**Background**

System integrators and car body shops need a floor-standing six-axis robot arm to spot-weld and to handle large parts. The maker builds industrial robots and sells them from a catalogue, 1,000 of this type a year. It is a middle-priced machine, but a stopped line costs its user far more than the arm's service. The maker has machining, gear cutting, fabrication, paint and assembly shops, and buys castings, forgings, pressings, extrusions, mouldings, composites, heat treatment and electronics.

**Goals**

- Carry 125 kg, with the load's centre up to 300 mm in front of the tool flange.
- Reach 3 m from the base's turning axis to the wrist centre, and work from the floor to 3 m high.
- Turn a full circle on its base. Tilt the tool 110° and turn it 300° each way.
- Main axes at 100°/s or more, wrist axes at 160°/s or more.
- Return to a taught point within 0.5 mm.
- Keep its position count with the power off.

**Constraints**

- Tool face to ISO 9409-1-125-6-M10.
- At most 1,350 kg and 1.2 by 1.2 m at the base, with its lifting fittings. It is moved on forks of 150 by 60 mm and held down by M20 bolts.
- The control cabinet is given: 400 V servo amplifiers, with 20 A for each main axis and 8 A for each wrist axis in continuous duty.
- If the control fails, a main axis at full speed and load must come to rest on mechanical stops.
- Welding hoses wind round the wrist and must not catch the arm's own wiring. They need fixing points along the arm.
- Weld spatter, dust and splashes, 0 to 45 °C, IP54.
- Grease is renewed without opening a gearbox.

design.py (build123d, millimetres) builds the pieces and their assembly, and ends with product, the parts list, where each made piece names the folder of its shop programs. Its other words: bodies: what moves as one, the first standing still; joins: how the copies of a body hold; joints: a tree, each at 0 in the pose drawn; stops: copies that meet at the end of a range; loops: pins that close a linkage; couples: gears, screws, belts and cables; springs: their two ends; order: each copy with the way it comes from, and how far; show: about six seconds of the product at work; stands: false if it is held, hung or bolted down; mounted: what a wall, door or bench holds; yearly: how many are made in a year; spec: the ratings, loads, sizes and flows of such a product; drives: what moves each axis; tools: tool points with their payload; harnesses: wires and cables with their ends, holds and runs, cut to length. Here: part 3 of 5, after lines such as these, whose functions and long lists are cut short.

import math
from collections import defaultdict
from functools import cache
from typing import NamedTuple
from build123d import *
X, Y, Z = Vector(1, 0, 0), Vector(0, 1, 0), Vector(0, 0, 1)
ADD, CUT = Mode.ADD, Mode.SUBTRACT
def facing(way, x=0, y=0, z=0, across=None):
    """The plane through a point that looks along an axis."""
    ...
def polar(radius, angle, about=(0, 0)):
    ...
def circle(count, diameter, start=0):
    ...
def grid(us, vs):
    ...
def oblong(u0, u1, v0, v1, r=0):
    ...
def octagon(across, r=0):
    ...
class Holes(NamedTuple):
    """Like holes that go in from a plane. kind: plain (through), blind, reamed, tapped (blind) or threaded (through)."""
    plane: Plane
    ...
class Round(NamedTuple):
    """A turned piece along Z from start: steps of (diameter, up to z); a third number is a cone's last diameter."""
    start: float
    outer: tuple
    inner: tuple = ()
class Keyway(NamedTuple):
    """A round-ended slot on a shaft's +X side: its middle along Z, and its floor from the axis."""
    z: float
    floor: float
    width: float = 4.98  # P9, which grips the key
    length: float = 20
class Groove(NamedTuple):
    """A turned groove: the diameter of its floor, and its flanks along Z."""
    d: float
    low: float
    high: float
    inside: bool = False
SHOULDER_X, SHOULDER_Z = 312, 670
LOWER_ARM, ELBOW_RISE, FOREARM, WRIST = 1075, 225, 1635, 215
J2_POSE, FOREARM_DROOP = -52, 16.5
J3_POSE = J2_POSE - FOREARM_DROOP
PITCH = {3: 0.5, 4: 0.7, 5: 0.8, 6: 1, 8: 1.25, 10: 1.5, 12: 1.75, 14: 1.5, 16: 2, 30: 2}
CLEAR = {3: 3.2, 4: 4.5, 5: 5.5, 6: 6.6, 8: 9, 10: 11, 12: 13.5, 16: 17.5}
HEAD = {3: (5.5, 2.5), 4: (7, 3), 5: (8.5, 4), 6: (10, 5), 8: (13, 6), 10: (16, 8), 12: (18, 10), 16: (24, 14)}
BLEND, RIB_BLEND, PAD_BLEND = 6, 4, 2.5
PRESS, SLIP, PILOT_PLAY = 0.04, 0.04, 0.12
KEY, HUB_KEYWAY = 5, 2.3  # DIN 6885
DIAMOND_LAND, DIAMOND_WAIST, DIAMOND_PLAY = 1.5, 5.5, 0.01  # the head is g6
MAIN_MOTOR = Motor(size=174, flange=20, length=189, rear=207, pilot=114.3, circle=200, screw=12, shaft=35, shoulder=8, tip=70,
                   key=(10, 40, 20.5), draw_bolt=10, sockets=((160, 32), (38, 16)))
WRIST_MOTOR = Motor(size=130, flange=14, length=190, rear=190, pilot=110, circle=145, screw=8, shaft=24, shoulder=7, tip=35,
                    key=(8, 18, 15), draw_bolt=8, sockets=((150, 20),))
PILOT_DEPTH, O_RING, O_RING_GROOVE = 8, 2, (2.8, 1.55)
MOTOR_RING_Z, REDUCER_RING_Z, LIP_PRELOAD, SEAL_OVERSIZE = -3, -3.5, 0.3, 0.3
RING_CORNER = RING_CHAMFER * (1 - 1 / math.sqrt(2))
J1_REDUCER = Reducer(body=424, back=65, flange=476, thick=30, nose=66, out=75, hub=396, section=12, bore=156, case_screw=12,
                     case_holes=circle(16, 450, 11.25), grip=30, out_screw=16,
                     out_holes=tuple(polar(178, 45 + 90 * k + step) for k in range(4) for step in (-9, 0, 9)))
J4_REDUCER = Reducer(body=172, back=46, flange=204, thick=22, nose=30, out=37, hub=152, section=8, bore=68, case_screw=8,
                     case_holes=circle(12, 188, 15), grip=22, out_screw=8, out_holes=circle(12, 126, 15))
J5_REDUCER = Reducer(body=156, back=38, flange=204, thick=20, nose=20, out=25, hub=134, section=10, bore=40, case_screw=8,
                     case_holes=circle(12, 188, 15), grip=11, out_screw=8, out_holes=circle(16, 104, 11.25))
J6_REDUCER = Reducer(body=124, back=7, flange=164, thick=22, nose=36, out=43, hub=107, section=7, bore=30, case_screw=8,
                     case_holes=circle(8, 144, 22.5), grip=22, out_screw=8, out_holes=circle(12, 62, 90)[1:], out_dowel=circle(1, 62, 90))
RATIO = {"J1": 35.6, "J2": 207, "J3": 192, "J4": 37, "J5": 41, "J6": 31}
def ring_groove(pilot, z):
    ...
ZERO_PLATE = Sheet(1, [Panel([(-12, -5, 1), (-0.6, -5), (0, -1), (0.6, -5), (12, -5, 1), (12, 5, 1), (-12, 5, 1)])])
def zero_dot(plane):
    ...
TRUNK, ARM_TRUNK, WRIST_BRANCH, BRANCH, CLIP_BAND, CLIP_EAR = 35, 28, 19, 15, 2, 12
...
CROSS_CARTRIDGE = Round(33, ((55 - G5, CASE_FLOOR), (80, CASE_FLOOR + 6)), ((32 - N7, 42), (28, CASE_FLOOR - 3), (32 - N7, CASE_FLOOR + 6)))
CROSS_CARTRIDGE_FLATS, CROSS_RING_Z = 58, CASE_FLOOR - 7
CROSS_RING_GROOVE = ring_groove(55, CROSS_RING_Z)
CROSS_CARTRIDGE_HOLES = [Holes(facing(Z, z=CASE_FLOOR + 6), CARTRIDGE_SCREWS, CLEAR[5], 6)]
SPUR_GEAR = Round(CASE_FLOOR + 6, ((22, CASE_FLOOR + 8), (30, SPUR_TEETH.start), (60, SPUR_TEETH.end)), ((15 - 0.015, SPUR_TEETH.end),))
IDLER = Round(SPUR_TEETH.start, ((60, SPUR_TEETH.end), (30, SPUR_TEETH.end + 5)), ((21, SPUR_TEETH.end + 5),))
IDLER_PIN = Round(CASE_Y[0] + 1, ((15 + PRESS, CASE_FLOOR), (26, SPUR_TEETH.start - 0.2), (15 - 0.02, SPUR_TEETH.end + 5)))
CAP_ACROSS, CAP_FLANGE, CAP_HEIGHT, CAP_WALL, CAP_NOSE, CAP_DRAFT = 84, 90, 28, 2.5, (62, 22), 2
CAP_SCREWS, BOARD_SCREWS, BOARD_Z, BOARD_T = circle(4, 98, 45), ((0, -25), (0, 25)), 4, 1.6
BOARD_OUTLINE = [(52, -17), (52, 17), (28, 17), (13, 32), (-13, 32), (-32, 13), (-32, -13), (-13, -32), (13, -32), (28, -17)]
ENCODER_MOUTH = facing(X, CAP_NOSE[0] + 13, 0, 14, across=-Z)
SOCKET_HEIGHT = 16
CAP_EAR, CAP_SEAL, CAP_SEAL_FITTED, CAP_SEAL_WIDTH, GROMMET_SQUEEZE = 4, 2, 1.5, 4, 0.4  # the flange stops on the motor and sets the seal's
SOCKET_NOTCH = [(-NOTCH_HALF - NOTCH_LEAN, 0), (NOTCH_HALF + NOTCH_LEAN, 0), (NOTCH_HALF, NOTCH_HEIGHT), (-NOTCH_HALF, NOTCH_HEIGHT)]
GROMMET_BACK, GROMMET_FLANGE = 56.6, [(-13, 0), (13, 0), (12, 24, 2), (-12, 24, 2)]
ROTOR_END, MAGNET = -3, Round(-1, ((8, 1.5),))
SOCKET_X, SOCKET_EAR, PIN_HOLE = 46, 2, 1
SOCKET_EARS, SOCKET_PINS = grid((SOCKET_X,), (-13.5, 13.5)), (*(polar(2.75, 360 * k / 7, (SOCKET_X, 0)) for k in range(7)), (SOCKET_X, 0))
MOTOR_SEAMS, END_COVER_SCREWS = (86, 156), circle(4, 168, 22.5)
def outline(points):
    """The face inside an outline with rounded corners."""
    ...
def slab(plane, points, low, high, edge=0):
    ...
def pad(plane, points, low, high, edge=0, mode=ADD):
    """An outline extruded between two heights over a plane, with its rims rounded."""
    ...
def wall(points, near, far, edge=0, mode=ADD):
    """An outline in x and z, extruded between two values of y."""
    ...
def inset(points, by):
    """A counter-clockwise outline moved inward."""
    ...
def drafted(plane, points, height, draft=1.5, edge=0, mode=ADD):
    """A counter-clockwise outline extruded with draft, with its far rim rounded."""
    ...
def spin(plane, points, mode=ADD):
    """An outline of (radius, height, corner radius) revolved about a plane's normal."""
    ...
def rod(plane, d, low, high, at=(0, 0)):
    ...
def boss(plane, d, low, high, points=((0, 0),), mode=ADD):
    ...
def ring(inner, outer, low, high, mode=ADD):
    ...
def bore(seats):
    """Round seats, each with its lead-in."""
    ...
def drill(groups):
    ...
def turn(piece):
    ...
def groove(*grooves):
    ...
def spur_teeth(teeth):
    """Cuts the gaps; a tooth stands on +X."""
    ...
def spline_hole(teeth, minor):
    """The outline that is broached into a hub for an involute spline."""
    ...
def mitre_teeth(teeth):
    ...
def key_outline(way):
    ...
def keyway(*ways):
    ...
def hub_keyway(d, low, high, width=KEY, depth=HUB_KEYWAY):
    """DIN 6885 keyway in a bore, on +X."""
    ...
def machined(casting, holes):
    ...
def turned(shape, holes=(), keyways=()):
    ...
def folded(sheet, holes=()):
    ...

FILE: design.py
# ================================================================ turret
@cache
def turret_casting():
    half = MAIN_MOTOR.size / 2
    with BuildPart() as cheek:
        wall(NEAR_CHEEK_OUTLINE, *NEAR_CHEEK, edge=6)
        wall(WINDOW, -20, 40, mode=CUT)
    with BuildPart() as turret:
        spin(Plane.XY, FOOT_AND_DECK)  # foot and deck
        add(cheek.part)
        boss(Plane.XY, 150, DECK_Z, DECK_Z + 6, mode=CUT)
        pad(Plane.XY, SHELF, *SHELF_Z, 4)  # shelf under the far cheek
        wall(FAR_CHEEK_OUTLINE, *FAR_CHEEK, edge=6)
        for x in SHELF_RIBS_X:
            pad(Plane.YZ, SHELF_RIB, x - RIB / 2, x + RIB / 2, 4)
        for s in (-1, 1):  # equipment wings with their ribs
            pad(Plane.XY, [(s * (WING_X - 40), WING_Y, 4), (s * (WING_X + 40), WING_Y, 4), (s * 212, -40), (s * (WING_X - 40), -150)], WING_Z[0], DECK_Z - 0.5)
            pad(Plane.YZ, WING_RIB, s * WING_RIB_X - RIB / 2, s * WING_RIB_X + RIB / 2, 4)
            fillet(turret.new_edges, RIB_BLEND)
        pad(Plane.XY, PORT_PAD, WING_Z[0] - 3, DECK_Z - 1)
        spin(J1_MOTOR, PEDESTAL)  # pedestal of the J1 motor
        pad(J1_MOTOR, oblong(-half, half, -half, half, 14), -20, 0)
        spin(J2_AXIS, SHOULDER_DRUM)  # shoulder drum
        fillet(turret.new_edges, BLEND)
        pad(J2_MOTOR, oblong(-half - 7, half + 7, -half - 7, half + 7, 16), -16, 0)
        fillet(turret.new_edges, BLEND)
        wall(FRONT_WALL, -4, DRUM_END - 6, 5)  # front wall under the drum
        pad(Plane.YZ, INNER_DRUM_RIB, 186, 208, 6)
        pad(Plane.YZ, OUTER_DRUM_RIB, 310, 332, 6)
        fillet(turret.new_edges, BLEND)
        wall(ZERO_MARK, 92, DRUM_END - 2)  # zero mark
        fillet(turret.new_edges, BLEND)
        wall(REAR_COVER_POST, REAR_COVER_FACE.origin.Y - 14, REAR_COVER_FACE.origin.Y + 14)
        spin(Plane.XY, STOP_PATH, CUT)
        pad(Plane.XY, STOP_LUG, *STOP_LUG_Z, 3)  # lug that meets the swing stop
        boss(TURRET_PORTS[1], 30, -14, 0)
        for seat, lug in zip(BUFFER_SEATS, BUFFER_LUGS):
            pad(Plane(seat.origin, seat.x_dir, -seat.y_dir), lug, *sorted((BUFFER_Y - y) * seat.y_dir.Y for y in BUFFER_LUG_Y), 3)
        wall(CLIP_WEB, 16, 33)  # web for the cable clip
        wall(COVER_POST, NEAR_CHEEK[0] + 2, NEAR_CHEEK[1] - 8)
        boss(facing(-Y, y=COVER_Y), 22, -36, 0, COVER_SCREWS)
        fillet(turret.new_edges, BLEND)
        wall(CHEEK_PAD, NEAR_CHEEK[0] - 5, 0)
        fillet(turret.new_edges, RIB_BLEND)
        pad(BRIDGE_FACE, BRIDGE_PAD, -10, 0)
        fillet(turret.new_edges, PAD_BLEND)
        pad(BRIDGE_TOP, BRIDGE_TOP_PAD, -10, 0, 1.5)
        pad(TURRET_CLIPS[1], oblong(-12, 38, -13, 13, 8), -104, 0)
        pad(TURRET_CLIPS[2], oblong(-4, 38, -14, 14, 6), -34, 0)
        pad(TURRET_CLIPS[3], oblong(-10, 30, -13, 13, 6), -20, 0)
        wall(BRIDGE_POCKET, -14, 12, mode=CUT)
        boss(Plane.XZ, WEB_HOLE, -40, 20, [WEB_HOLE_AT], CUT)
        spin(Plane.XY, J1_GEAR_ROOM, CUT)  # gear room
        for angle in (0, 90, 180):  # pockets between the bolt bosses
            pad(Plane(Rot(0, 0, angle)), DECK_POCKET, 316, 352, 6, CUT)
        spin(J1_MOTOR, PINION_ROOM, CUT)
        spin(J2_AXIS, J2_ROOM, CUT)  # room for the J2 reducer
        bore([*TURRET_BORES, J1_STEADY_SEAT])
    return turret.part


def make_turret():
    return machined(turret_casting(), [*TURRET_TOOLING, *TURRET_HOLES, RIM_HOLES, J1_SCREW_SEATS])


def make_cable_cover():
    return folded(CABLE_COVER)


def make_cable_shield():
    return folded(CABLE_SHIELD)


def make_rear_cover():
    return folded(REAR_COVER)


def make_zero_plate():
    return folded(ZERO_PLATE)


def make_centre_gear():
    with BuildPart() as gear:
        turn(CENTRE_GEAR)
        spur_teeth(CENTRE_TEETH)
        drill(CENTRE_GEAR_HOLES)
    return gear.part


def pinion(shape, teeth, motor, room, *grooves):
    with BuildPart() as gear:
        turn(shape)
        spur_teeth(teeth)
        groove(room, *grooves)
        hub_keyway(motor.shaft, shape.start, room.low, motor.key[0] + MOTOR_KEY_PLAY, MOTOR_KEYWAY)
    return gear.part


def make_j1_pinion():
    return pinion(J1_PINION, J1_PINION_TEETH, MAIN_MOTOR, J1_CHIP_ROOM, J1_CIRCLIP_GROOVE)


# ================================================================ balancer
@cache
def can_outside():
    with BuildPart() as can:
        spin(Plane.XY, CAN_OUTSIDE)
        for s in (-1, 1):  # trunnion bosses
            spin(facing(Y * s), TRUNNION)
            fillet(can.new_edges, BLEND)
        spin(facing(-Y, 118, 0, -78, across=Z), LIFTING_BOSS)  # lifting boss
        fillet(can.new_edges, RIB_BLEND)
    return can.part


@cache
def can_casting():
    with BuildPart() as can:
        add(can_outside())
        spin(Plane.XY, CAN_INSIDE, CUT)
        for s in (-1, 1):
            boss(facing(Y * s), 84, 127, 139)
        bore([CAN_BORE, *PIVOT_SEATS, *PIVOT_FLOORS])
    return can.part


def make_balancer_can():
    return machined(can_casting(), CAN_HOLES + PIVOT_GROOVES)


def make_balancer_cover():
    return turned(CAN_COVER, CAN_COVER_HOLES)


def make_balancer_rod():
    across, middle, wide = ROD_FLATS
    with BuildPart() as piece:
        turn(ROD)
        for s in (-1, 1):
            pad(facing(Y * s, z=middle), oblong(-ROD_D, ROD_D, -wide / 2, wide / 2), across / 2, ROD_D, mode=CUT)
        drill(ROD_HOLES)
    return piece.part


def make_balancer_piston():
    return turned(PISTON, PISTON_HOLES)


def make_rod_eye():
    with BuildPart() as eye:
        pad(Plane.XY, EYE_OUTLINE, -EYE_WIDTH / 2, EYE_WIDTH / 2)
        bore([EYE_BORE, *EYE_RECESSES])
        drill(EYE_HOLES)
    return eye.part


def make_pivot_pin():
    return turned(PIVOT_PIN, PIN_HOLES + PIVOT_GREASE_WAY)


def make_rod_pin():
    return turned(ROD_PIN, PIN_HOLES + ROD_GREASE_WAY)


# ================================================================ lower arm
def beam(rows, corner):
    """A loft through rounded sections that lean in from the parting."""
    slope, sections = math.tan(math.radians(ARM_DRAFT)), []
    for z, back, front, near, far in rows:
        a, b = slope * (ARM_PARTING - near), slope * (far - ARM_PARTING)
        points = [(back, ARM_PARTING), (back + a, near, corner), (front - a, near, corner), (front, ARM_PARTING), (front - b, far, corner), (back + b, far, corner)]
        sections.append((Plane.XY.offset(z) * outline(points)).outer_wire())
    return Solid.make_loft(sections)


@cache
def arm_outside():
    slope, parting = math.tan(math.radians(ARM_DRAFT)), facing(-Y, y=ARM_PARTING)
    with BuildPart() as arm:
        add(beam(ARM_ROWS, 22))
        drafted(facing(-Y, y=90), SCOOP[::-1], -60, 10, mode=CUT)
        drafted(facing(-Y, y=160), FRONT_STOP_BLOCK, 82, 1, edge=4)  # stop blocks
        fillet(arm.new_edges, BLEND)
        drafted(facing(-Y, y=160), REAR_STOP_BLOCK, 80, 1, edge=4)
        fillet(arm.new_edges, BLEND)
        drafted(facing(-Y, y=BUFFER_RELIEF_Y), inset(BUFFER_RELIEF, -2), BUFFER_RELIEF_Y - SHOULDER_HUB[1], 1, edge=RIB_BLEND, mode=CUT)
        spin(facing(Y), DRUM_RELIEF, CUT)  # clears the shoulder drum
        for z, (r, near, far) in ((0, SHOULDER_HUB), (LOWER_ARM, ELBOW_HUB)):
            spin(facing(Y, z=z, across=Z if z else -Z), [(0, near), (r - slope * (ARM_PARTING - near), near, 4), (r, ARM_PARTING), (r - slope * (far - ARM_PARTING), far, 12), (0, far)])
            fillet(arm.new_edges, PAD_BLEND)
        drafted(J3_BLOCK_PLANE.offset(CUP_Y - J3_STOP_ROOT), inset(J3_STOP_BLOCK, (CUP_Y - J3_STOP_ROOT) * math.tan(math.radians(1))), J3_STOP_ROOT - J3_STOP_Y, 1, edge=2)
        drafted(ARM_GATE, oblong(-12, 0, -ARM_GATE_PAD[0] / 2, ARM_GATE_PAD[0] / 2), ARM_GATE_PAD[1], 1)
        for y in CLEVIS_Y:
            drafted(parting, CLEVIS, ARM_PARTING - y)
        for seat in ARM_CLIPS:
            drafted(seat.offset(-34), ARM_CLIP_PAD, 34, 3)
            fillet(arm.new_edges, BLEND)
        for u, v in ARM_COVER_SCREWS:
            spin(Plane(ARM_COVER_FACE.location * Pos(u, v)), ARM_COVER_BOSS)
            fillet(arm.new_edges, BLEND)
        for u, v in ARM_SIDE_THREADS:
            spin(Plane(ARM_SIDE_FACE.location * Pos(u, v)), ARM_SIDE_BOSS)
        drafted(facing(-Y, y=SHOULDER_HUB[2] + 2), SHOULDER_RECESS, SHOULDER_HUB[2] + 2 - J2_OUT_Y - HUB_FLOOR, 1.5, edge=4, mode=CUT)
        spin(ARM_PORTS[1], ELBOW_RECESS, CUT)
        spin(ROD_PIN_FACE, ROD_PIN_RELIEF, CUT)
        for seat in ARM_BORES:
            spin(seat.plane, SEAT_RELIEF, CUT)
    return arm.part


def clevis_slot():
    return slab(Plane.XZ, CLEVIS_SLOT, -BALANCER_Y - EYE_WIDTH / 2 - 2, -BALANCER_Y + EYE_WIDTH / 2 + 2)


@cache
def arm_casting():
    with BuildPart() as arm:
        add(arm_outside())
        add(beam(ARM_ROOM, 14), mode=CUT)
        pad(Plane.YZ, ARM_SIDE_ROOM, 42, 182, 8, CUT)
        for pocket, near, far in ARM_POCKETS:
            wall(pocket, near, far, 5, CUT)
        boss(Plane.XZ, 50, -330, -260, ARM_CORE_HOLES, CUT)
        add(clevis_slot(), mode=CUT)
        bore(ARM_BORES)
    return arm.part


def make_lower_arm():
    with BuildPart() as arm:
        add(arm_casting())
        bore([ROD_PIN_BORE])
        drill(ARM_HOLES)
    return arm.part


def make_crush_cup():
    return turned(CRUSH_CUP)

def make_arm_cover():
    return folded(ARM_COVER)


# ================================================================ elbow and forearm
@cache
def elbow_casting():
    half = MAIN_MOTOR.size / 2
    room_r, room_back, room_front = GEAR_ROOM
    with BuildPart() as elbow:
        spin(facing(Y), ELBOW_DRUM)  # drum
        pad(J3_MOTOR, oblong(-half, half, -half, half, 25), -16, 0)
        fillet(elbow.new_edges, BLEND)
        pad(Plane.YZ, GEARBOX, GEARBOX_BACK, 216)  # gearbox
        spin(FOREARM_AXIS, GEARBOX_NOSE)
        fillet(elbow.new_edges, PAD_BLEND)
        wall(SIDE_PLATE, ELBOW_SIDE, ELBOW_SIDE + 20)  # side plate
        pad(Plane.YZ, ELBOW_FRONT_WALL, 230, 248, 4)  # front wall
        wall(ELBOW_WEB, 82, 108, 5)  # web to the drum
        wall(ELBOW_FLOOR, ELBOW_SIDE + 6, 90)  # floor
        for z in ELBOW_PADS_Z:
            wall(oblong(162, 248, z - 15, z + 15, 14), ELBOW_SIDE - 4, ELBOW_SIDE + 4)
            fillet(elbow.new_edges, PAD_BLEND)
        for seat, across in zip((*ELBOW_PORTS, SIDE_BOSS), (32, 32, 26, 26, 22)):
            boss(seat, across, -10, 0)
            fillet(elbow.new_edges, PAD_BLEND)
        boss(facing(-Y, *GUARD_TAB), 24, -55, 0)
        wall(ELBOW_ZERO_MARK, 112, J3_STOP_Y - 6, 4)
        fillet(elbow.new_edges, BLEND)
        for lug in ELBOW_CLAMP_LUGS:
            wall(lug, 76, 112, 2)
        wall(ELBOW_STOP_LUG, 100, ELBOW_END - 2)
        for seat, bundle in ELBOW_CLIPS.values():
            pad(seat, *((CLIP_POST, -42) if bundle == ARM_TRUNK else (CLIP_TONGUE, -12)), 0)
        pad(Plane.YZ, CABLE_WINDOW, 220, 260, mode=CUT)  # cable window
        spin(FOREARM_AXIS, GEARBOX_INSIDE, CUT)
        spin(facing(Y), J3_ROOM, CUT)
        for seat in WRIST_MOTORS.values():
            boss(seat, 60, -30, 0, mode=CUT)
        bore(ELBOW_BORES)
    return elbow.part


def make_elbow_housing():
    return machined(elbow_casting(), ELBOW_HOLES)


def make_elbow_guard():
    return folded(GUARD)


@cache
def forearm_outside():
    with BuildPart() as forearm:
        spin(FOREARM_AXIS, [(0, GEARBOX_FRONT - SPIGOT_HEIGHT), *FOREARM_OUTSIDE, (0, FOREARM_END)])
        spin(FOREARM_AXIS, oblong(90, WASHER_LAND[1], GEARBOX_FRONT + 4, WASHER_SEAT + 3))  # land for the washers
        for x in FOREARM_PADS:
            drafted(facing(Z, x, 0, FOREARM_PAD_Z - 26), oblong(-20, 20, -35, 35, 18), 26, 8)
            fillet(forearm.new_edges, BLEND)
        drafted(BRACKET_SEAT.offset(-18), oblong(-16, 42, -16, 16, 10), 18, 5)
        fillet(forearm.new_edges, RIB_BLEND)
        for seat in FOREARM_PORTS:
            boss(seat, 30, -32, 0)
            fillet(forearm.new_edges, PAD_BLEND)
    return forearm.part


@cache
def forearm_casting():
    with BuildPart() as forearm:
        add(forearm_outside())
        spin(FOREARM_AXIS, [(0, FOREARM_END), *FOREARM_INSIDE, (0, GEARBOX_FRONT - SPIGOT_HEIGHT)], CUT)
        bore(FOREARM_BORES)
    return forearm.part


def make_forearm():
    with BuildPart() as forearm:
        add(forearm_casting())
        spin(FOREARM_AXIS, oblong(WASHER_LAND[0], FOREARM_RIM, WASHER_SEAT, WASHER_SEAT + 6), CUT)
        drill(FOREARM_HOLES)
    return forearm.part


def make_cable_bracket():
    return folded(CABLE_BRACKET, CABLE_BRACKET_HOLES)


def keyed_wheel(shape, teeth):
    with BuildPart() as gear:
        turn(shape)
        spur_teeth(teeth)
        hub_keyway(shape.inner[0][0], shape.start, shape.inner[0][1])
    return gear.part


def shaft_tube(outside, thick, start, end):
    with BuildPart() as tube:
        ring(outside - 2 * thick, outside, start, end)
    return tube.part


def splined_stub(shape, teeth):
    with BuildPart() as stub:
        turn(shape)
        spur_teeth(teeth)
    return stub.part


def splined_hub(shape, teeth, *room):
    size, end = shape.inner[-1]
    with BuildPart() as hub:
        turn(shape)
        groove(*room)
        pad(Plane.XY, spline_hole(teeth, size), room[0].high if room else shape.start, end, mode=CUT)
    return hub.part


def make_j4_pinion():
    return pinion(PINIONS["J4"], PINION_TEETH["J4"], WRIST_MOTOR, PINION_CHIP_ROOM)


def make_j4_wheel():
    return keyed_wheel(WHEELS["J4"], WHEEL_TEETH["J4"])


def make_j4_rear_stub():
    return turned(REAR_STUBS["J4"], keyways=[SHAFT_KEYWAYS["J4"]])


def make_j4_shaft_tube():
    return shaft_tube(*SHAFT_TUBES["J4"])


def make_j4_front_stub():
    return splined_stub(FRONT_STUBS["J4"], SPLINES["J4"])


def make_j5_pinion():
    return pinion(PINIONS["J5"], PINION_TEETH["J5"], WRIST_MOTOR, PINION_CHIP_ROOM)


def make_j5_wheel():
    return keyed_wheel(WHEELS["J5"], WHEEL_TEETH["J5"])


def make_j5_rear_stub():
    return turned(REAR_STUBS["J5"], keyways=[SHAFT_KEYWAYS["J5"]])


def make_j5_shaft_tube():
    return shaft_tube(*SHAFT_TUBES["J5"])


def make_j5_front_stub():
    return splined_hub(FRONT_STUBS["J5"], SPLINES["J5"], SPLINE_CHIP_ROOM)


def make_j6_pinion():
    return pinion(PINIONS["J6"], PINION_TEETH["J6"], WRIST_MOTOR, PINION_CHIP_ROOM)


def make_j6_wheel():
    return keyed_wheel(WHEELS["J6"], WHEEL_TEETH["J6"])


def make_j6_rear_stub():
    return turned(REAR_STUBS["J6"], keyways=[SHAFT_KEYWAYS["J6"]])


def make_j6_shaft_tube():
    return shaft_tube(*SHAFT_TUBES["J6"])


def make_j6_front_stub():
    return splined_stub(FRONT_STUBS["J6"], J6_STUB_SPLINE)


def make_j6_coupling():
    return splined_hub(J6_COUPLING, SPLINES["J6"])


# ================================================================ wrist
@cache
def roll_casting():
    r, back, front = ROLL_FLANGE
    with BuildPart() as housing:
        spin(facing(X, across=Z), [(0, back), (r, back), (r, front, 8), (NECK_R, front, 8), (NECK_R, -10), (0, -10)])  # flange and neck
        spin(facing(Y), ROLL_DRUM)  # drum
        fillet(housing.new_edges, BLEND)
        pad(Plane.XY, ROLL_GUSSET, -26, 26, 8)  # gusset
        boss(ROLL_PORT, 26, -14, 0)
        boss(facing(X), ROLL_POCKET, J4_OUT_X + ROLL_GRIP + ROLL_SPOT, front + 8, J4_REDUCER.out_holes, CUT)
        spin(facing(Y), ROLL_INSIDE, CUT)
        boss(facing(X), 88, -110, -20, mode=CUT)
        bore(ROLL_BORES)
    return housing.part


def make_roll_housing():
    return machined(roll_casting(), [*ROLL_HOLES, ROLL_SCREW_SEATS])


def j6_gear_room():
    return rod(facing(X), PITCH_BORES[0].opening, 2 * SPUR_STEP + 8, J6_SEAT.origin.X)


@cache
def pitch_casting():
    front, second = J6_SEAT.origin.X, 2 * SPUR_STEP
    with BuildPart() as housing:
        pad(Plane.YZ, PITCH_FRONT, PITCH_BACK, front)
        pad(Plane.YZ, FOOT_PAD, FOOT_SEAT.origin.X, front)
        wall(MITRE_BOX, -38, CASE_Y[0] + 6)  # mitre box, shaped to clear the neck
        wall(CASE_OUTLINE, *CASE_Y)
        wall(CASE_ROOM, CASE_FLOOR, CASE_Y[1], mode=CUT)
        add(j6_gear_room(), mode=CUT)
        boss(facing(Y, second), 56, -20, PITCH_BORES[2].plane.origin.Y, mode=CUT)
        bore(PITCH_BORES)
    return housing.part


def make_pitch_housing():
    return machined(pitch_casting(), PITCH_HOLES)


@cache
def pitch_arm_casting():
    near, far = PITCH_ARM_Y
    with BuildPart() as arm:
        boss(facing(Y, across=-X), 2 * PITCH_ARM_R, near, far)
        wall(PITCH_ARM_PLATE, near + 4, far)
        fillet(arm.new_edges, PAD_BLEND)
        pad(Plane.YZ, [(near + 6, -70), (PITCH_ARM_FOOT, -70, 10), (PITCH_ARM_FOOT, 70, 10), (near + 6, 70)], FOOT_SEAT.origin.X - FOOT_THICK, FOOT_SEAT.origin.X)  # foot
        fillet(arm.new_edges, BLEND)
        bore(PITCH_ARM_BORES)
    return arm.part


def make_pitch_arm():
    return machined(pitch_arm_casting(), PITCH_ARM_HOLES)


def make_wrist_cover():
    return turned(WRIST_COVER, WRIST_COVER_HOLES)


def make_gear_gasket():
    return folded(GEAR_GASKET)


def make_gear_cover():
    return folded(GEAR_COVER)


def make_tool_flange():
    return turned(TOOL_FLANGE, TOOL_FLANGE_HOLES)


def mitre_gear(shape, teeth, way=None, spline=None, grooves=()):
    with BuildPart() as gear:
        turn(shape)
        mitre_teeth(teeth)
        groove(*grooves)
        if spline:
            spur_teeth(spline)
        else:
            keyway(way)
    return gear.part


def make_j5_mitre_pinion():
    return mitre_gear(J5_MITRE_PINION, LARGE_MITRE, spline=SPLINES["J5"])


def make_j5_mitre_gear():
    return mitre_gear(J5_MITRE_GEAR, LARGE_MITRE, J5_GEAR_KEYWAY)


def make_j6_mitre_pinion():
    return mitre_gear(J6_MITRE_PINION, SMALL_MITRE, spline=SPLINES["J6"], grooves=[CIRCLIP_GROOVE])


def make_cross_mitre_gear():
    return mitre_gear(CROSS_MITRE, SMALL_MITRE, CROSS_KEYWAY)


def make_j6_mitre_gear():
    return mitre_gear(J6_MITRE_GEAR, SMALL_MITRE, J6_GEAR_KEYWAY)


def make_mitre_cartridge():
    return turned(MITRE_CARTRIDGE, [*MITRE_CARTRIDGE_HOLES, KEY_HOLE])


def make_mitre_spacer():
    return turned(MITRE_SPACER)


def make_cross_cartridge():
    with BuildPart() as cartridge:
        turn(CROSS_CARTRIDGE)
        groove(CROSS_RING_GROOVE)
        Box(100, CROSS_CARTRIDGE_FLATS, 200, mode=Mode.INTERSECT)
        drill(CROSS_CARTRIDGE_HOLES)
    return cartridge.part


def make_spur_gear():
    return keyed_wheel(SPUR_GEAR, SPUR_TEETH)


def make_idler_gear():
    with BuildPart() as gear:
        turn(IDLER)
        spur_teeth(SPUR_TEETH)
    return gear.part


def make_idler_pin():
    return turned(IDLER_PIN)


# ================================================================ encoder
def cap_plan():
    reach, half = CAP_NOSE
    eight = octagon(CAP_ACROSS, 8)
    waist = CAP_ACROSS / math.sqrt(2) - half
    return [(reach, -half, 5), (reach, half, 5), (waist, half, 3), *eight[1:7], (waist, -half, 3)]


def cap_outside():
    with BuildPart() as cap:
        drafted(Plane.XY, cap_plan(), CAP_HEIGHT, CAP_DRAFT, edge=3.5)
        drafted(Plane.XY, oblong(-CAP_FLANGE / 2, CAP_FLANGE / 2, -CAP_FLANGE / 2, CAP_FLANGE / 2, 10), CAP_EAR, CAP_DRAFT)
    return cap.part


def cap_inside():
    with BuildPart() as room:
        drafted(Plane.XY, inset(cap_plan(), CAP_WALL), CAP_HEIGHT - CAP_WALL, CAP_DRAFT, edge=1)
        drafted(Plane.XY, inset(cap_plan(), -0.3), CAP_SEAL_FITTED, CAP_DRAFT)  # room for the seal
        pad(Plane.YZ, SOCKET_NOTCH, CAP_NOSE[0] - 8, CAP_NOSE[0] + 1)
        for s in (-1, 1):  # ribs that hold the socket against the plug's nut
            drafted(facing(Z, 0, s * 10, CAP_HEIGHT - CAP_WALL), oblong(40, 56, -0.8, 0.8), -14, 1, mode=CUT)
        boss(Plane.XY, CLEAR[4], 0, CAP_EAR, CAP_SCREWS)
    return room.part


def make_encoder_cap():
    outside, inside = cap_outside(), cap_inside()
    with BuildPart() as cap:
        add(outside)
        add(inside, mode=CUT)
    return cap.part


def seal_blank():
    """A frame under the cap's rim, with a grommet that stands up in its notch."""
    with BuildPart() as seal:
        pad(Plane.XY, inset(cap_plan(), 0.1), 0, CAP_SEAL)
        pad(Plane.XY, inset(cap_plan(), CAP_SEAL_WIDTH), 0, CAP_SEAL, mode=CUT)
        pad(Plane.YZ, [(u, max(v, 0)) for u, v, _ in inset(SOCKET_NOTCH, -GROMMET_SQUEEZE)], GROMMET_BACK, CAP_NOSE[0] - 0.1)
        pad(Plane.YZ, GROMMET_FLANGE, GROMMET_BACK, GROMMET_BACK + 2)  # behind the cap's wall
    return seal.part


def grommet_hole():
    return rod(ENCODER_MOUTH, 12 - 2 * GROMMET_SQUEEZE, GROMMET_BACK - ENCODER_MOUTH.origin.X, 25)


def make_encoder_seal():
    blank = seal_blank()
    with BuildPart() as seal:
        add(blank)
        add(grommet_hole(), mode=CUT)
    return seal.part


def make_encoder_board():
    with BuildPart() as board:
        pad(Plane.XY, BOARD_OUTLINE, 0, BOARD_T)
        boss(Plane.XY, CLEAR[3], 0, BOARD_T, BOARD_SCREWS + SOCKET_EARS, CUT)
        boss(Plane.XY, PIN_HOLE, 0, BOARD_T, SOCKET_PINS, CUT)
    return board.part


# ================================================================ bought units and standard parts
def rear_threads(motor):
    return [Holes(facing(Z, z=motor.rear), CAP_SCREWS, 4, 9, "threaded"), Holes(facing(Z, z=motor.rear + BOARD_Z), BOARD_SCREWS + SOCKET_EARS, 3, 8, "threaded")]


def encoder_seat(motor):
    boss(Plane.XY, 6, motor.rear, motor.rear + BOARD_Z, BOARD_SCREWS + SOCKET_EARS)
    boss(Plane.XY, 18, motor.length - 20, motor.rear, mode=CUT)
    boss(Plane.XY, 30, motor.rear - 1, motor.rear, mode=CUT)
    drill(rear_threads(motor))


def motor_bearing_at(motor):
    return 2, motor.length - 26


def cover_threads(motor):
    return [Holes(facing(Z, z=motor.length), END_COVER_SCREWS, 5, 10, "threaded")]


def o_ring(inside):
    with BuildPart() as seal:
        Torus((inside + O_RING) / 2, O_RING / 2)
    return seal.part


def pilot_ring(pilot):
    return o_ring(pilot - 2 * O_RING_GROOVE[1])


def corner_ring(seat):
    return o_ring(seat + 2 * RING_CORNER - O_RING)


def motor_housing(motor):
    half, body = motor.size / 2, motor.size - 2
    front, back = motor_bearing_at(motor)
    screws = circle(4, motor.circle, 45)
    with BuildPart() as housing:
        pad(Plane.XY, oblong(-half, half, -half, half, 12), 0, 2.8 * motor.flange)
        boss(Plane.XY, 4 * motor.screw, motor.flange, motor.length, circle(4, motor.circle + 2 * motor.screw, 45), CUT)
        pad(Plane.XY, octagon(body, 5), motor.flange, motor.length)
        for z in MOTOR_SEAMS:
            pad(Plane.XY, octagon(body + 2), z, z + 1, mode=CUT)
            pad(Plane.XY, octagon(body - 1, 5), z, z + 1)
        boss(Plane.XY, motor.pilot - SLIP, 2 - PILOT_DEPTH, 0)
        groove(ring_groove(motor.pilot, MOTOR_RING_Z))
        for z, d in motor.sockets:
            pad(facing(X, 0, 0, z), oblong(-0.6 * d, 0.6 * d, -0.6 * d, 0.6 * d, 3), half - 4, half + 3)
            boss(facing(X, 0, 0, z), d, half, half + SOCKET_HEIGHT)
        boss(Plane.XY, CLEAR[motor.screw], 0, motor.flange, screws, CUT)
        boss(Plane.XY, motor.shaft + 18, -PILOT_DEPTH, front, mode=CUT)
        boss(Plane.XY, 2 * motor.shaft + 6, front, back + 14, mode=CUT)
        boss(Plane.XY, body - 16, front + 16, back - 2, mode=CUT)
        if motor.rear == motor.length:
            encoder_seat(motor)
        else:
            boss(Plane.XY, 14, back, motor.length, mode=CUT)
            boss(facing(-X, z=170), 20, half - 4, half + 12)  # blanking cap
            drill(cover_threads(motor))
    return housing.part


def motor_end_cover(motor):
    with BuildPart() as cover:
        drafted(facing(Z, z=motor.length), octagon(motor.size - 2, 8), motor.rear - motor.length, 4, edge=4)
        encoder_seat(motor)
        drill([Holes(facing(Z, z=motor.rear), END_COVER_SCREWS, CLEAR[5], motor.rear - motor.length, counterbore=(10, 5))])
    return cover.part


def motor_stator(motor):
    with BuildPart() as stator:
        ring(0.55 * motor.size + 2, motor.size - 18, 36, 112)
        ring(0.55 * motor.size + 8, motor.size - 26, 22, 126)  # end windings
    return stator.part


def motor_brake(motor):
    with BuildPart() as brake:
        ring(motor.shaft + 13, motor.size - 18, 132, motor_bearing_at(motor)[1] - 2)
        ring(0, motor.size - 43, 137.8, 142.2, CUT)  # gap for the friction disc
    return brake.part


def motor_bearing(motor):
    return sleeve(motor.shaft + 6.04, 2 * motor.shaft + 6 - 0.04, 14)


def motor_seal(motor):
    return lip_seal(motor.shaft + 6, motor.shaft + 18, 6)


def shaft_thread(motor):
    return [Holes(facing(-Z, z=-motor.tip), ((0, 0),), motor.draw_bolt, 24, "threaded")]


def motor_rotor(motor):
    front, back = motor_bearing_at(motor)
    width, length, top = motor.key
    with BuildPart() as rotor:
        turn(Round(-motor.tip, ((motor.shaft - 0.02, -motor.shoulder), (motor.shaft + 6, front + 14.05), (motor.shaft + 12, 36), (0.55 * motor.size, 112),
                                (motor.shaft + 12, 138), (motor.size - 45, 142), (motor.shaft + 12, back - 0.05), (motor.shaft + 6, back + 13), (10, motor.rear + ROTOR_END))))
        pad(Plane.YZ, key_outline(Keyway(-motor.shoulder - 2 - length / 2, 0, width - 0.04, length)), 0, top)
        drill(shaft_thread(motor))
    return rotor.part


def main_bearing_at(unit):
    """Where the reducer's two angular-contact bearings begin."""
    return -unit.back + unit.section / 2, unit.nose - 2.5 * unit.section

def reducer_case(unit):
    rear, front = main_bearing_at(unit)
    with BuildPart() as case:
        steps = ((unit.body - PILOT_PLAY, 0), (unit.flange, unit.thick), (unit.body, unit.nose))
        turn(Round(-unit.back, steps[:2 + (unit.nose > unit.thick)], ((unit.hub + unit.section, rear + 1.5 * unit.section), (unit.hub, front), (unit.hub + unit.section, unit.nose))))
        groove(ring_groove(unit.body, REDUCER_RING_Z))
        sunk = (HEAD[unit.case_screw][0] + 4, unit.thick - unit.grip) if unit.grip < unit.thick else ()
        drill([Holes(facing(Z, z=unit.thick), unit.case_holes, CLEAR[unit.case_screw], unit.thick, counterbore=sunk)])
        if unit in (J4_REDUCER, J5_REDUCER, J6_REDUCER):
            drill([zero_dot(facing(Y, 0, unit.flange / 2, unit.thick - 5))])
    return case.part


def carrier_threads(unit):
    return [Holes(facing(Z, z=unit.out), unit.out_holes, unit.out_screw, 2 * unit.out_screw + 2, "threaded")]


def reducer_carrier(unit, ring_bore):
    rear, front = main_bearing_at(unit)
    core = unit.hub - unit.section - 0.06
    with BuildPart() as carrier:
        turn(Round(-unit.back, ((unit.hub, rear - 0.03), (core, rear + 1.5 * unit.section + 1), (unit.hub - 1, front - 1), (core, front + 1.5 * unit.section + 0.03),
                                (unit.hub - PILOT_PLAY, unit.out)), ((unit.bore + 0.08, -unit.back + 8), (unit.bore + 6, -unit.back + 14), (unit.bore + 0.08, unit.out))))
        wide, deep = O_RING_GROOVE
        ring(ring_bore + O_RING - wide, ring_bore + O_RING + wide, unit.out - deep, unit.out, CUT)
        drill([*carrier_threads(unit), Holes(facing(Z, z=unit.out), unit.out_dowel, FLANGE_DOWEL[0] - 0.02, FLANGE_DOWEL[1] / 2, "blind")])
    return carrier.part


def reducer_bearing(unit):
    return sleeve(unit.hub - unit.section, unit.hub + unit.section, 1.5 * unit.section)


def reducer_seal(unit):
    return lip_seal(unit.hub - PILOT_PLAY, unit.hub + unit.section, 0.8 * unit.section)


def reducer_input(unit, start, end, inner):
    """The reducer's hollow sun gear, which a collar locates in the carrier."""
    with BuildPart() as sun:
        turn(Round(start, ((unit.bore, -unit.back + 8.05), (unit.bore + 5, -unit.back + 13.95), (unit.bore, end)), inner))
        if unit is J1_REDUCER:
            ring(inner[0][0] + 2, 104 - SLIP, end, end + 3)
            drill(SUN_THREADS)
        elif unit is J4_REDUCER:
            pad(Plane.XY, spline_hole(SPLINES["J4"], inner[0][0]), start, inner[0][1], mode=CUT)
        else:
            hub_keyway(inner[0][0], start, inner[0][1])
    return sun.part


def input_gear():
    """The sun gear of J2 or J3, which sits on the motor's shaft."""
    with BuildPart() as sun:
        turn(Round(MAIN_MOTOR.shoulder, ((50, 80), (40, 125)), ((35, 72), (11, 113), (18, 125))))
        hub_keyway(35, MAIN_MOTOR.shoulder, 60, MAIN_MOTOR.key[0] + MOTOR_KEY_PLAY, MOTOR_KEYWAY)
    return sun.part


def sleeve(inner, outer, width):
    return turned(Round(0, ((outer, width),), ((inner, width),)))


def roller_bearing(inner, outer, width):
    return sleeve(inner + 0.02, outer, width)


def eye_bearing():
    groove_d, _, thick = SNAP_RING
    with BuildPart() as bearing:
        add(Pos(0, 0, -EYE_WIDTH / 2) * roller_bearing(*EYE_BEARING))
        groove(*(Groove(groove_d, *sorted(s * (EYE_LAND / 2 + z) for z in (-0.7, thick + 0.1))) for s in (-1, 1)))
    return bearing.part


def snap_ring(inner, outer, thick):
    with BuildPart() as piece:
        ring(inner, outer, 0, thick)
        pad(Plane.XY, oblong(0, outer, -3, 3), 0, thick, mode=CUT)
    return piece.part


def wave_washer(inner, outer, thick, high):
    wave = (high - thick) / 2
    rims = [Edge.make_spline([(*polar(d / 2, a), wave + wave * math.cos(math.radians(3 * a))) for a in range(0, 360, 10)], periodic=True) for d in (inner, outer)]
    with BuildPart() as washer:
        extrude(Face.make_surface_from_curves(*rims), amount=thick, dir=Z)
    return washer.part


def flat_ring(inner, outer, thick):
    with BuildPart() as piece:
        ring(inner + 0.1, outer, 0, thick)
    return piece.part


def lip_seal(shaft, outer, width):
    a, b = shaft / 2 - LIP_PRELOAD, outer / 2
    web = (b - a) / 4
    with BuildPart() as seal:
        spin(Plane.XY, [(b, 0), (b, width), (a + web, width), (a, 0.35 * width), (a, 0.2 * width), (a + 1.5 * web, 0.2 * width), (a + 2 * web, 0.75 * width), (b - web, 0.75 * width), (b - web, 0)])
    return seal.part


def bearing_ring(inner, outer, width, which):
    """One ring of a ball bearing; the ball row is drawn with the inner one."""
    a, b, third = inner / 2, outer / 2, (outer - inner) / 6
    with BuildPart() as piece:
        if which == "inner":
            turn(Round(0, ((2 * (a + third), width),), ((inner, width),)))
            ring(inner, 2 * (b - 0.7 * third) - 0.04, 0.25 * width + 0.02, 0.75 * width - 0.02)
        else:
            turn(Round(0, ((outer, width),), ((2 * (b - third), width),)))
            ring(inner, 2 * (b - 0.7 * third), 0.25 * width, 0.75 * width, CUT)
    return piece.part


def cap_screw(size, length):
    across, key = HEAD[size]
    with BuildPart() as screw:
        spin(Plane.XY, [(0, -length), (size / 2 - 0.4, -length), (size / 2, 0.4 - length), (size / 2, 0), (across / 2, 0), (across / 2, 0.9 * size), (across / 2 - 0.09 * size, size), (0, size)])
        with BuildSketch(Plane.XY.offset(size)):
            RegularPolygon(key / 2, 6, major_radius=False)
        extrude(amount=-0.55 * size, mode=CUT)
    return screw.part


def grease_plug():
    with BuildPart() as plug:
        turn(Round(-12, ((14, 0), (19, 3))))
        with BuildSketch(Plane.XY.offset(3)):
            RegularPolygon(3, 6, major_radius=False)
        extrude(amount=-7, mode=CUT)
    return plug.part


def grease_nipple():
    with BuildPart() as nipple:
        spin(Plane.XY, [(0, -5.5), (3.4, -5.5), (4, -4.9), (4, 3), (3, 3), (2.45, 4.4), (2.45, 5.8), (3.25, 6.8), (3.25, 7.9), (1.6, 10.5), (0, 10.5)])
        with BuildSketch():
            RegularPolygon(4.5, 6, major_radius=False)
        extrude(amount=3)
        boss(Plane.XY, 2.5, -5.5, 3, mode=CUT)
    return nipple.part


def spring_pin(size, length):
    with BuildPart() as pin:
        turn(Round(-length / 2, ((size + PRESS, length / 2),), ((size - 2.4, length / 2),)))
        pad(Plane.XY, oblong(0, size, -0.3, 0.3), -length, length, mode=CUT)
    return pin.part


def lock_nut(outer, width):
    with BuildPart() as nut:
        turn(Round(0, ((outer, width),), ((30, width),)))
        with PolarLocations(outer / 2, 4):
            Box(4, 5, 3 * width, mode=CUT)
        grub = Plane(Rot(0, 0, GRUB_ANGLE) * facing(X, outer / 2, 0, width / 2).location)
        boss(grub, 6, -1, 0, mode=CUT)
        pad(grub, circle(6, 3.5), -3.5, 0, mode=CUT)
    return nut.part


def thin_nut(size, across, height):
    with BuildPart() as nut:
        with BuildSketch():
            RegularPolygon(across / 2, 6, major_radius=False)
            Circle(size / 2, mode=CUT)
        extrude(amount=height)
    return nut.part


def shaft_circlip(size):
    inner = size.groove / 2
    with BuildPart() as piece:
        with BuildSketch():
            with Locations((0, 0.2 * size.wide)):
                Circle(inner + 0.8 * size.wide)
            Rectangle(6 * size.hole, 2 * inner, align=(Align.CENTER, Align.MAX))  # lugs
            Circle(inner + size.lug, mode=Mode.INTERSECT)
            Circle(inner, mode=CUT)
            Rectangle(2 * size.hole, 2 * inner, align=(Align.CENTER, Align.MAX), mode=CUT)
            with Locations(*grid((-2 * size.hole, 2 * size.hole), (-math.sqrt((inner + size.lug - size.hole) ** 2 - 4 * size.hole ** 2),))):
                Circle(size.hole / 2, mode=CUT)
        extrude(amount=size.thick)
    return piece.part


def bore_circlip(size):
    outer = size.groove / 2
    with BuildPart() as piece:
        with BuildSketch():
            Circle(outer + size.wide)
            with Locations((0, -0.2 * size.wide)):
                Circle(outer - 0.8 * size.wide, mode=CUT)
            with Locations((0, -outer)):
                Rectangle(7 * size.hole, 2 * size.lug)  # lugs
            Circle(outer, mode=Mode.INTERSECT)
            Rectangle(3 * size.hole, 2 * outer, align=(Align.CENTER, Align.MAX), mode=CUT)
            with Locations(*grid((-2.5 * size.hole, 2.5 * size.hole), (size.lug - size.hole - outer,))):
                Circle(size.hole / 2, mode=CUT)
        extrude(amount=size.thick)
    return piece.part


def cable_lug():
    with BuildPart() as piece:
        pad(Plane.XY, [(-5, -5, 5), (7, -5), (10, -2), (10, 2), (7, 5), (-5, 5, 5)], 0, LUG_PALM)
        with BuildSketch(facing(-X, LUG_END, 0, LUG_BARREL / 2)):
            Circle(LUG_BARREL / 2)
            Circle(1.9, mode=CUT)
        extrude(amount=8)
        Cylinder(3.2, 2 * LUG_BARREL, mode=CUT)
    return piece.part


def lock_washer():
    with BuildPart() as piece:
        ring(6.1, 11.8, 0, WASHER_T)
        pad(Plane.XY, oblong(-7, 0, -0.3, 0.3), 0, WASHER_T, mode=CUT)
    return piece.part


def dowel(size, length):
    return turned(Round(-length / 2, ((size + 0.015, length / 2),)))


def diamond_pin(size, length, head):
    """Its shank lies under z = 0, and its head, relieved to two lands on X, above."""
    land = math.sqrt(size ** 2 - DIAMOND_LAND ** 2) / 2
    relief = [(0, DIAMOND_WAIST / 2), (land, DIAMOND_LAND / 2), (size, DIAMOND_LAND / 2), (0, size), (-size, DIAMOND_LAND / 2), (-land, DIAMOND_LAND / 2)]
    with BuildPart() as pin:
        turn(Round(head - length, ((size + 0.015, 0), (size - DIAMOND_PLAY, head))))
        for angle in (0, 180):
            pad(Plane(Rot(0, 0, angle)), relief, 0, head, mode=CUT)
    return pin.part


def parallel_key():
    with BuildPart() as key:
        pad(Plane.YZ, key_outline(Keyway(0, 0, KEY)), 0, KEY)
    return key.part


def coil(size):
    with BuildPart() as spring:
        ring(size.outside - 2 * size.wire, size.outside, 0, SPRING_FITTED - size.seat)
    return spring.part


def buffer():
    with BuildPart() as piece:
        spin(Plane.XY, [(0, -14), (5, -14), (5, 0), (BUFFER_D / 2, 0), (BUFFER_D / 2 - 1, BUFFER_HEIGHT, 3), (0, BUFFER_HEIGHT)])
    return piece.part


def cable_clip(bundle):
    r = bundle / 2
    with BuildPart() as clip:
        boss(Plane.XZ, bundle + 2 * CLIP_BAND, -10, 10, [(0, r + CLIP_BAND)])
        pad(Plane.XY, oblong(-3, r + CLIP_EAR + 8, -10, 10), 0, 3)
        boss(Plane.XZ, bundle, -10, 10, [(0, r + CLIP_BAND)], CUT)
        boss(Plane.XY, CLEAR[6], 0, 3, [(r + CLIP_EAR, 0)], CUT)
    return clip.part


def elbow_plug(thread, across, height, reach):
    with BuildPart() as plug:
        turn(Round(-10, ((across, 6), (0.8 * across, height)), ((thread, 0), (0, height))))
        with Locations((0, 0, height)):
            Sphere(0.44 * across)
        spin(facing(X, z=height), [(0, 0), (0.38 * across, 0), (0.38 * across, 0.55 * reach), (0.46 * across, 0.55 * reach), (0.46 * across, 0.8 * reach), (0.27 * across, reach), (0, reach)])
    return plug.part


def encoder_socket():
    with BuildPart() as socket:
        pad(Plane.XY, oblong(38, GROMMET_BACK, -9, 9), BOARD_Z + BOARD_T, 22)
        boss(ENCODER_MOUTH, 12, GROMMET_BACK - ENCODER_MOUTH.origin.X, 0)
        pad(facing(Z, SOCKET_X, 0, BOARD_Z + BOARD_T), oblong(-4, 4, -17, 17, 3), 0, SOCKET_EAR)  # ears, screwed through the board to the motor
        boss(Plane.XY, CLEAR[3], 0, 22, SOCKET_EARS, CUT)
        boss(Plane.XY, PIN_HOLE - 0.2, BOARD_Z - 1.4, BOARD_Z + BOARD_T, SOCKET_PINS)
    return socket.part


def panel_socket(name):
    _, insert, screws = (size / 2 for size in SOCKETS[name])
    with BuildPart() as socket:
        pad(Plane.XY, oblong(-22, 22, -screws - 6, screws + 6, 4), 0, 4)
        pad(Plane.XY, oblong(-21, 21, -insert - 4, insert + 4, 5), 4, 28)
        pad(Plane.XY, oblong(-17, 17, -insert, insert, 2), -24, 0)
        boss(Plane.YZ, 7, -26, 26, grid((14 - insert, insert - 14), (16,)))  # pins of the locking levers
        pad(Plane.XY, oblong(-17, 17, -insert, insert, 2), 14, 28, mode=CUT)
        boss(Plane.XY, CLEAR[4], 0, 4, SOCKET_SCREWS[name], CUT)
    return socket.part


def battery_box():
    with BuildPart() as box:
        pad(Plane.XY, oblong(-57, 57, -57, 57, 6), 0, 4)
        pad(Plane.XY, oblong(-42, 42, -42, 42, 6), -66, 12, 2)
        boss(Plane.XY, CLEAR[4], 0, 4, BATTERY_SCREWS, CUT)
    return box.part


# ================================================================ where each copy goes, and in what order
HOME = Location()
ARM = Pos(SHOULDER_X, 0, SHOULDER_Z) * Rot(0, J2_POSE, 0)
ELBOW = ARM * Pos(0, 0, LOWER_ARM) * Rot(0, -J3_POSE, 0)
HAND = ELBOW * Pos(FOREARM, 0, ELBOW_RISE)
CAN = Pos(PIVOT_X, BALANCER_Y, SHOULDER_Z) * Rot(0, 90 + CAN_TILT, 0)
SHAFT = ELBOW * FOREARM_AXIS.location
FLIP = Rot(180, 0, 0)

YELLOW, GREY, BLACK, RED, STEEL = "#ffdf00 paint", "#4a5560 paint", "blackened steel", "#e2102c plastic", "steel"
IRON, GEAR_STEEL, C45, SHEET, PLATE = "ductile iron", "case-hardening steel 16MnCr5", "steel C45", "steel DC01", "mild steel S235"
MADE = {
    (IRON, GREY): ["Base"],
    (IRON, YELLOW): ["Turret", "Lower arm", "Elbow housing", "Roll housing", "Pitch housing", "Pitch arm", "Balancer can", "Balancer cover"],
    ("aluminium A356", YELLOW): ["Forearm"], ("aluminium 6061-T6", YELLOW): ["Wrist cover"],
    (SHEET, YELLOW): ["Elbow guard", "Cable cover", "Cable shield", "Rear cover", "Arm cover"], (SHEET, BLACK): ["Zero plate"], (PLATE, YELLOW): ["Gear cover", "Cable bracket"],
    (PLATE, GREY): ["Connector panel", "Bottom cover", "Fork plate"], ("structural steel S355", GREY): ["Fork pocket"],
    ("cast steel", GREY): ["Swing stop"], (PLATE, BLACK): ["Crush cup"], ("acetal (POM)", "black plastic"): ["Pipe guide"],
    (C45, BLACK): ["Cable pipe", "Tool flange", "Rod eye"], ("alloy steel 42CrMo4", BLACK): ["Pivot pin", "Rod pin", "Stop bush"], (C45, "chrome"): ["Balancer rod"],
    (C45, STEEL): ["Balancer piston", "Mitre cartridge", "Mitre spacer", "Cross cartridge"],
    ("structural steel S355", STEEL): [f"{j} {part}" for j in SHAFT_TUBES for part in ("rear stub", "shaft tube")],
    (GEAR_STEEL, STEEL): ["Centre gear", "J1 pinion", "J4 pinion", "J5 pinion", "J6 pinion", "J4 wheel", "J5 wheel", "J6 wheel", "J5 mitre pinion", "J5 mitre gear",
                          "J6 mitre pinion", "Cross mitre gear", "J6 mitre gear", "Spur gear", "Idler gear", "Idler pin", "J4 front stub", "J5 front stub", "J6 front stub", "J6 coupling"],
    ("PC-ABS", RED): ["Encoder cap"], ("rubber NBR", "black rubber"): ["Encoder seal", "Gear gasket", "Panel gasket", "Bottom gasket"],
    ("foam", "black rubber"): ["Pipe seal"], ("FR4", "green plastic"): ["Encoder board"]}
BEARINGS = {"6820": (100, 125, 13), "6011": (55, 90, 18), "6911": (55, 80, 13), "6708": (40, 50, 6), "6006": (30, 55, 13), "6804": (20, 32, 7), "6002": (15, 32, 9)}

pieces = {name: {"folder": name.lower().replace(" ", "_"), "material": material, "finish": finish} for (material, finish), names in MADE.items() for name in names}
places, bodies, joins, joints, couples, order = defaultdict(list), defaultdict(list), [], [], [], []
benches = [order]
plug_ends = {}


def up(z):
    return Pos(0, 0, z)


def point(place, *at):
    return [round(c, 4) for c in (place * Pos(*at or (0, 0, 0))).position]


def heading(place, way=Z):
    return [round(c, 7) for c in (place * Pos(way)).position - place.position]


def thread(male, d, start, end, pitch=None):
    return {"male": male, "d": d, "pitch": pitch or PITCH[d], "from": list(start), "to": list(end)}


def tapped(groups):
    return [thread(False, h.d, h.plane.from_local_coords((*p, 0)), h.plane.from_local_coords((*p, -h.depth))) for h in groups for p in h.points]


def buy(name, sold_as, finish=STEEL, material="steel", **more):
    pieces[name] = {"bought": sold_as, "finish": finish, "material": material, **more}
    return name


def copy(piece, body, place):
    places[piece].append(place)
    bodies[body].append(f"{piece}-{len(places[piece])}")
    return bodies[body][-1]


def step(names, way, travel):
    benches[-1].append({"put": list(names), "from": way, "travel": travel})


def put(piece, body, place, way=Z, travel=60):
    name = copy(piece, body, place)
    step([name], heading(place, way), travel)
    return name


def begin():
    benches.append([])


def mount(group, way, travel):
    steps = benches.pop()
    benches[-1].append({"group": group, "steps": steps})
    step(["@" + group], way, travel)


def bolt(size, length, body, place, points, lots=1, travel=2, aside=0):
    piece = f"Screw M{size}x{length}"
    pieces[piece] = {"bought": f"ISO4762 M{size}x{length}", "finish": BLACK}
    names, count = [copy(piece, body, place * Pos(*p)) for p in points], len(points) // lots
    for first in range(0, len(names), count):
        step(names[first:first + count], heading(place), length + travel)
        if aside:
            benches[-1][-1] = {"put": names[first:first + count], "path": [heading(place, Z * (length + travel)), heading(place, Vector(*points[first]).normalized() * aside)]}


def press(*pairs):
    joins.extend([a, b, "press"] for a, b in pairs)


def hinge(name, on, moves, place, way=Z, **more):
    joints.append({"name": name, "type": "hinge", "on": on, "moves": moves, "at": point(place), "axis": heading(place, way), **more})


def geared(body, on, place, drive, ratio, between, way=Z, **more):
    hinge(body, on, body, place, way)
    couples.append({"follows": body, "drive": drive, "ratio": ratio, "between": list(between), **more})


def ball_bearing(size, inner_body, outer_body, place, way=Z, travel=60):
    sold_as = "deep-groove ball bearing {}-2RS, {} x {} x {}".format(size, *BEARINGS[size])
    rings = [copy(buy(f"Bearing {size} {which}", sold_as), body, place) for which, body in (("inner", inner_body), ("outer", outer_body))]
    step(rings, heading(place, way), travel)
    return rings


def key(shaft, body, place, way):
    press((put(buy("Key", "parallel key DIN 6885 A 5 x 5 x 20"), body, place * Pos(way.floor, 0, way.z), X, 10), shaft))


def shaft_seal(shaft, outer, width, body, place, way, travel, seat):
    name = buy(f"Shaft seal {shaft}", f"rotary shaft seal {shaft} x {outer} x {width}, NBR", "black rubber", "rubber NBR")
    press((put(name, body, place, way, travel), seat))


def shim(name, body, place):
    put(buy(name, "shim ring {} x {} x {}, steel, DIN 988".format(*SHIMS[name])), body, place * up(-SHIMS[name][2]), -Z)


def snap(name, sold_as, body, place, seat, way=Z, travel=60):
    joins.append([put(buy(name, sold_as, BLACK, "spring steel"), body, place, way, travel), seat, "snap"])


def dowel_pin(size, body, place, travel=60):
    return put(buy("Dowel {}x{}".format(*size), "dowel pin ISO 8734, {} m6 x {}".format(*size)), body, place, travel=travel)


def clocking_pin(size, head, body, place, way=Z):
    sold_as = "diamond locating pin, hardened, shank {0} m6, head {0} g6 x {2:g}, {1} long".format(*size, head)
    return put(buy("Diamond pin {}x{}".format(*size), sold_as), body, place, way)


def zero_plate(body, place, seat):
    joins.append([put("Zero plate", body, place, travel=5), seat, "glue"])


def earth_screw(place, length, travel):
    """Bolts a lug to a seat that is scraped bare of paint."""
    lug = put(buy("Earth lug", "bare ring terminal 6 mm2, M6", "tin", "copper, tinned"), "base", place, travel=travel)
    put(buy("Washer M6", "ISO7089 M6", "zinc steel"), "base", place * up(LUG_PALM), travel=travel)
    put(buy("Lock washer M6", "spring lock washer M6, DIN 127 B, 6.1 x 11.8 x 1.6", "zinc steel", "spring steel"), "base", place * up(LUG_PALM + WASHER_T), travel=travel)
    bolt(6, length, "base", place * up(LUG_PALM + 2 * WASHER_T), [(0, 0)], travel=travel - 10)
    return {"on": lug, "by": "solder", "at": point(place, LUG_END, 0, LUG_BARREL / 2), "out": heading(place, X)}


def plug_port(body, place):
    put(buy("Grease plug", "screw plug DIN908 M14x1.5, with thread sealant", BLACK, threads=[thread(True, 14, (0, 0, 0), (0, 0, -12))]), body, place, travel=20)


def seal_mouth(body, link, seat, way=Z):
    """Lays an O-ring in the chamfer of a seat."""
    name = buy(f"O-ring {seat.d - 1}", f"O-ring {seat.d - 1} x {O_RING}, NBR", "black rubber", "rubber NBR")
    put(name, body, link * seat.plane.location * up(seat.depth - RING_CORNER), way, 100)


def clip(body, place, bundle, travel=12, screw=12):
    name = put(buy(f"Cable clip {bundle}", f"rubber-lined P-clip {bundle} x 20, M6", "zinc steel"), body, place, travel=travel)
    bolt(6, screw, body, place * up(3), [(bundle / 2 + CLIP_EAR, 0)], travel=travel - 10)
    return {"by": name, "at": point(place, 0, 0, bundle / 2 + CLIP_BAND), "along": heading(place, Y)}


def reducer(axis, unit, place, case_body, out_body, kilos, torque, sun_body=None):
    """Sets a reducer into its seat; the sun gear comes with it unless it goes on the motor."""
    sold_as = f"cycloidal reducer, {unit.flange} flange, {RATIO[axis]} to 1, {torque} N m"
    part = lambda what, share, *look, **more: buy(f"{axis} reducer {what}", sold_as, *look, grams=round(1000 * kilos * share), **more)
    names = [copy(part("case", 0.32, BLACK), case_body, place), copy(part("carrier", 0.58, threads=tapped(carrier_threads(unit))), out_body, place),
             *(copy(part("bearing", 0.035), case_body, place * up(z)) for z in main_bearing_at(unit)),
             copy(part("seal", 0.002, "black rubber", "rubber NBR"), case_body, place * up(unit.nose - 0.8 * unit.section))]
    names.append(copy(buy(f"{axis} reducer O-ring", sold_as, "black rubber", "rubber NBR"), case_body, place * up(REDUCER_RING_Z)))
    names.append(copy(buy(f"{axis} output O-ring", sold_as, "black rubber", "rubber NBR"), out_body, place * up(unit.out - O_RING_GROOVE[1] + O_RING / 2)))
    sun = buy(f"{axis} reducer sun", sold_as, threads=tapped(SUN_THREADS) * (unit is J1_REDUCER))
    step(names + [copy(sun, sun_body, place)] if sun_body else names, heading(place), 260)


def case_screws(unit, place, body, length):
    bolt(unit.case_screw, length, body, place * up(unit.grip), unit.case_holes)


def steadied_pinion(piece, body, place, travel):
    """The J1 pinion takes its bearing before it goes on the motor."""
    begin()
    name = put(piece, body, place)
    press((ball_bearing("6011", body, "turret", place * up(J1_STEADY[0]), -Z, 125)[0], name))
    snap("Circlip 55", "shaft circlip DIN 471 55 x 2, groove 52 x 2.15", body, place * up(J1_CIRCLIP_GROOVE.low + 0.1), name, -Z, 110)
    mount(piece, heading(place), travel)
    return name
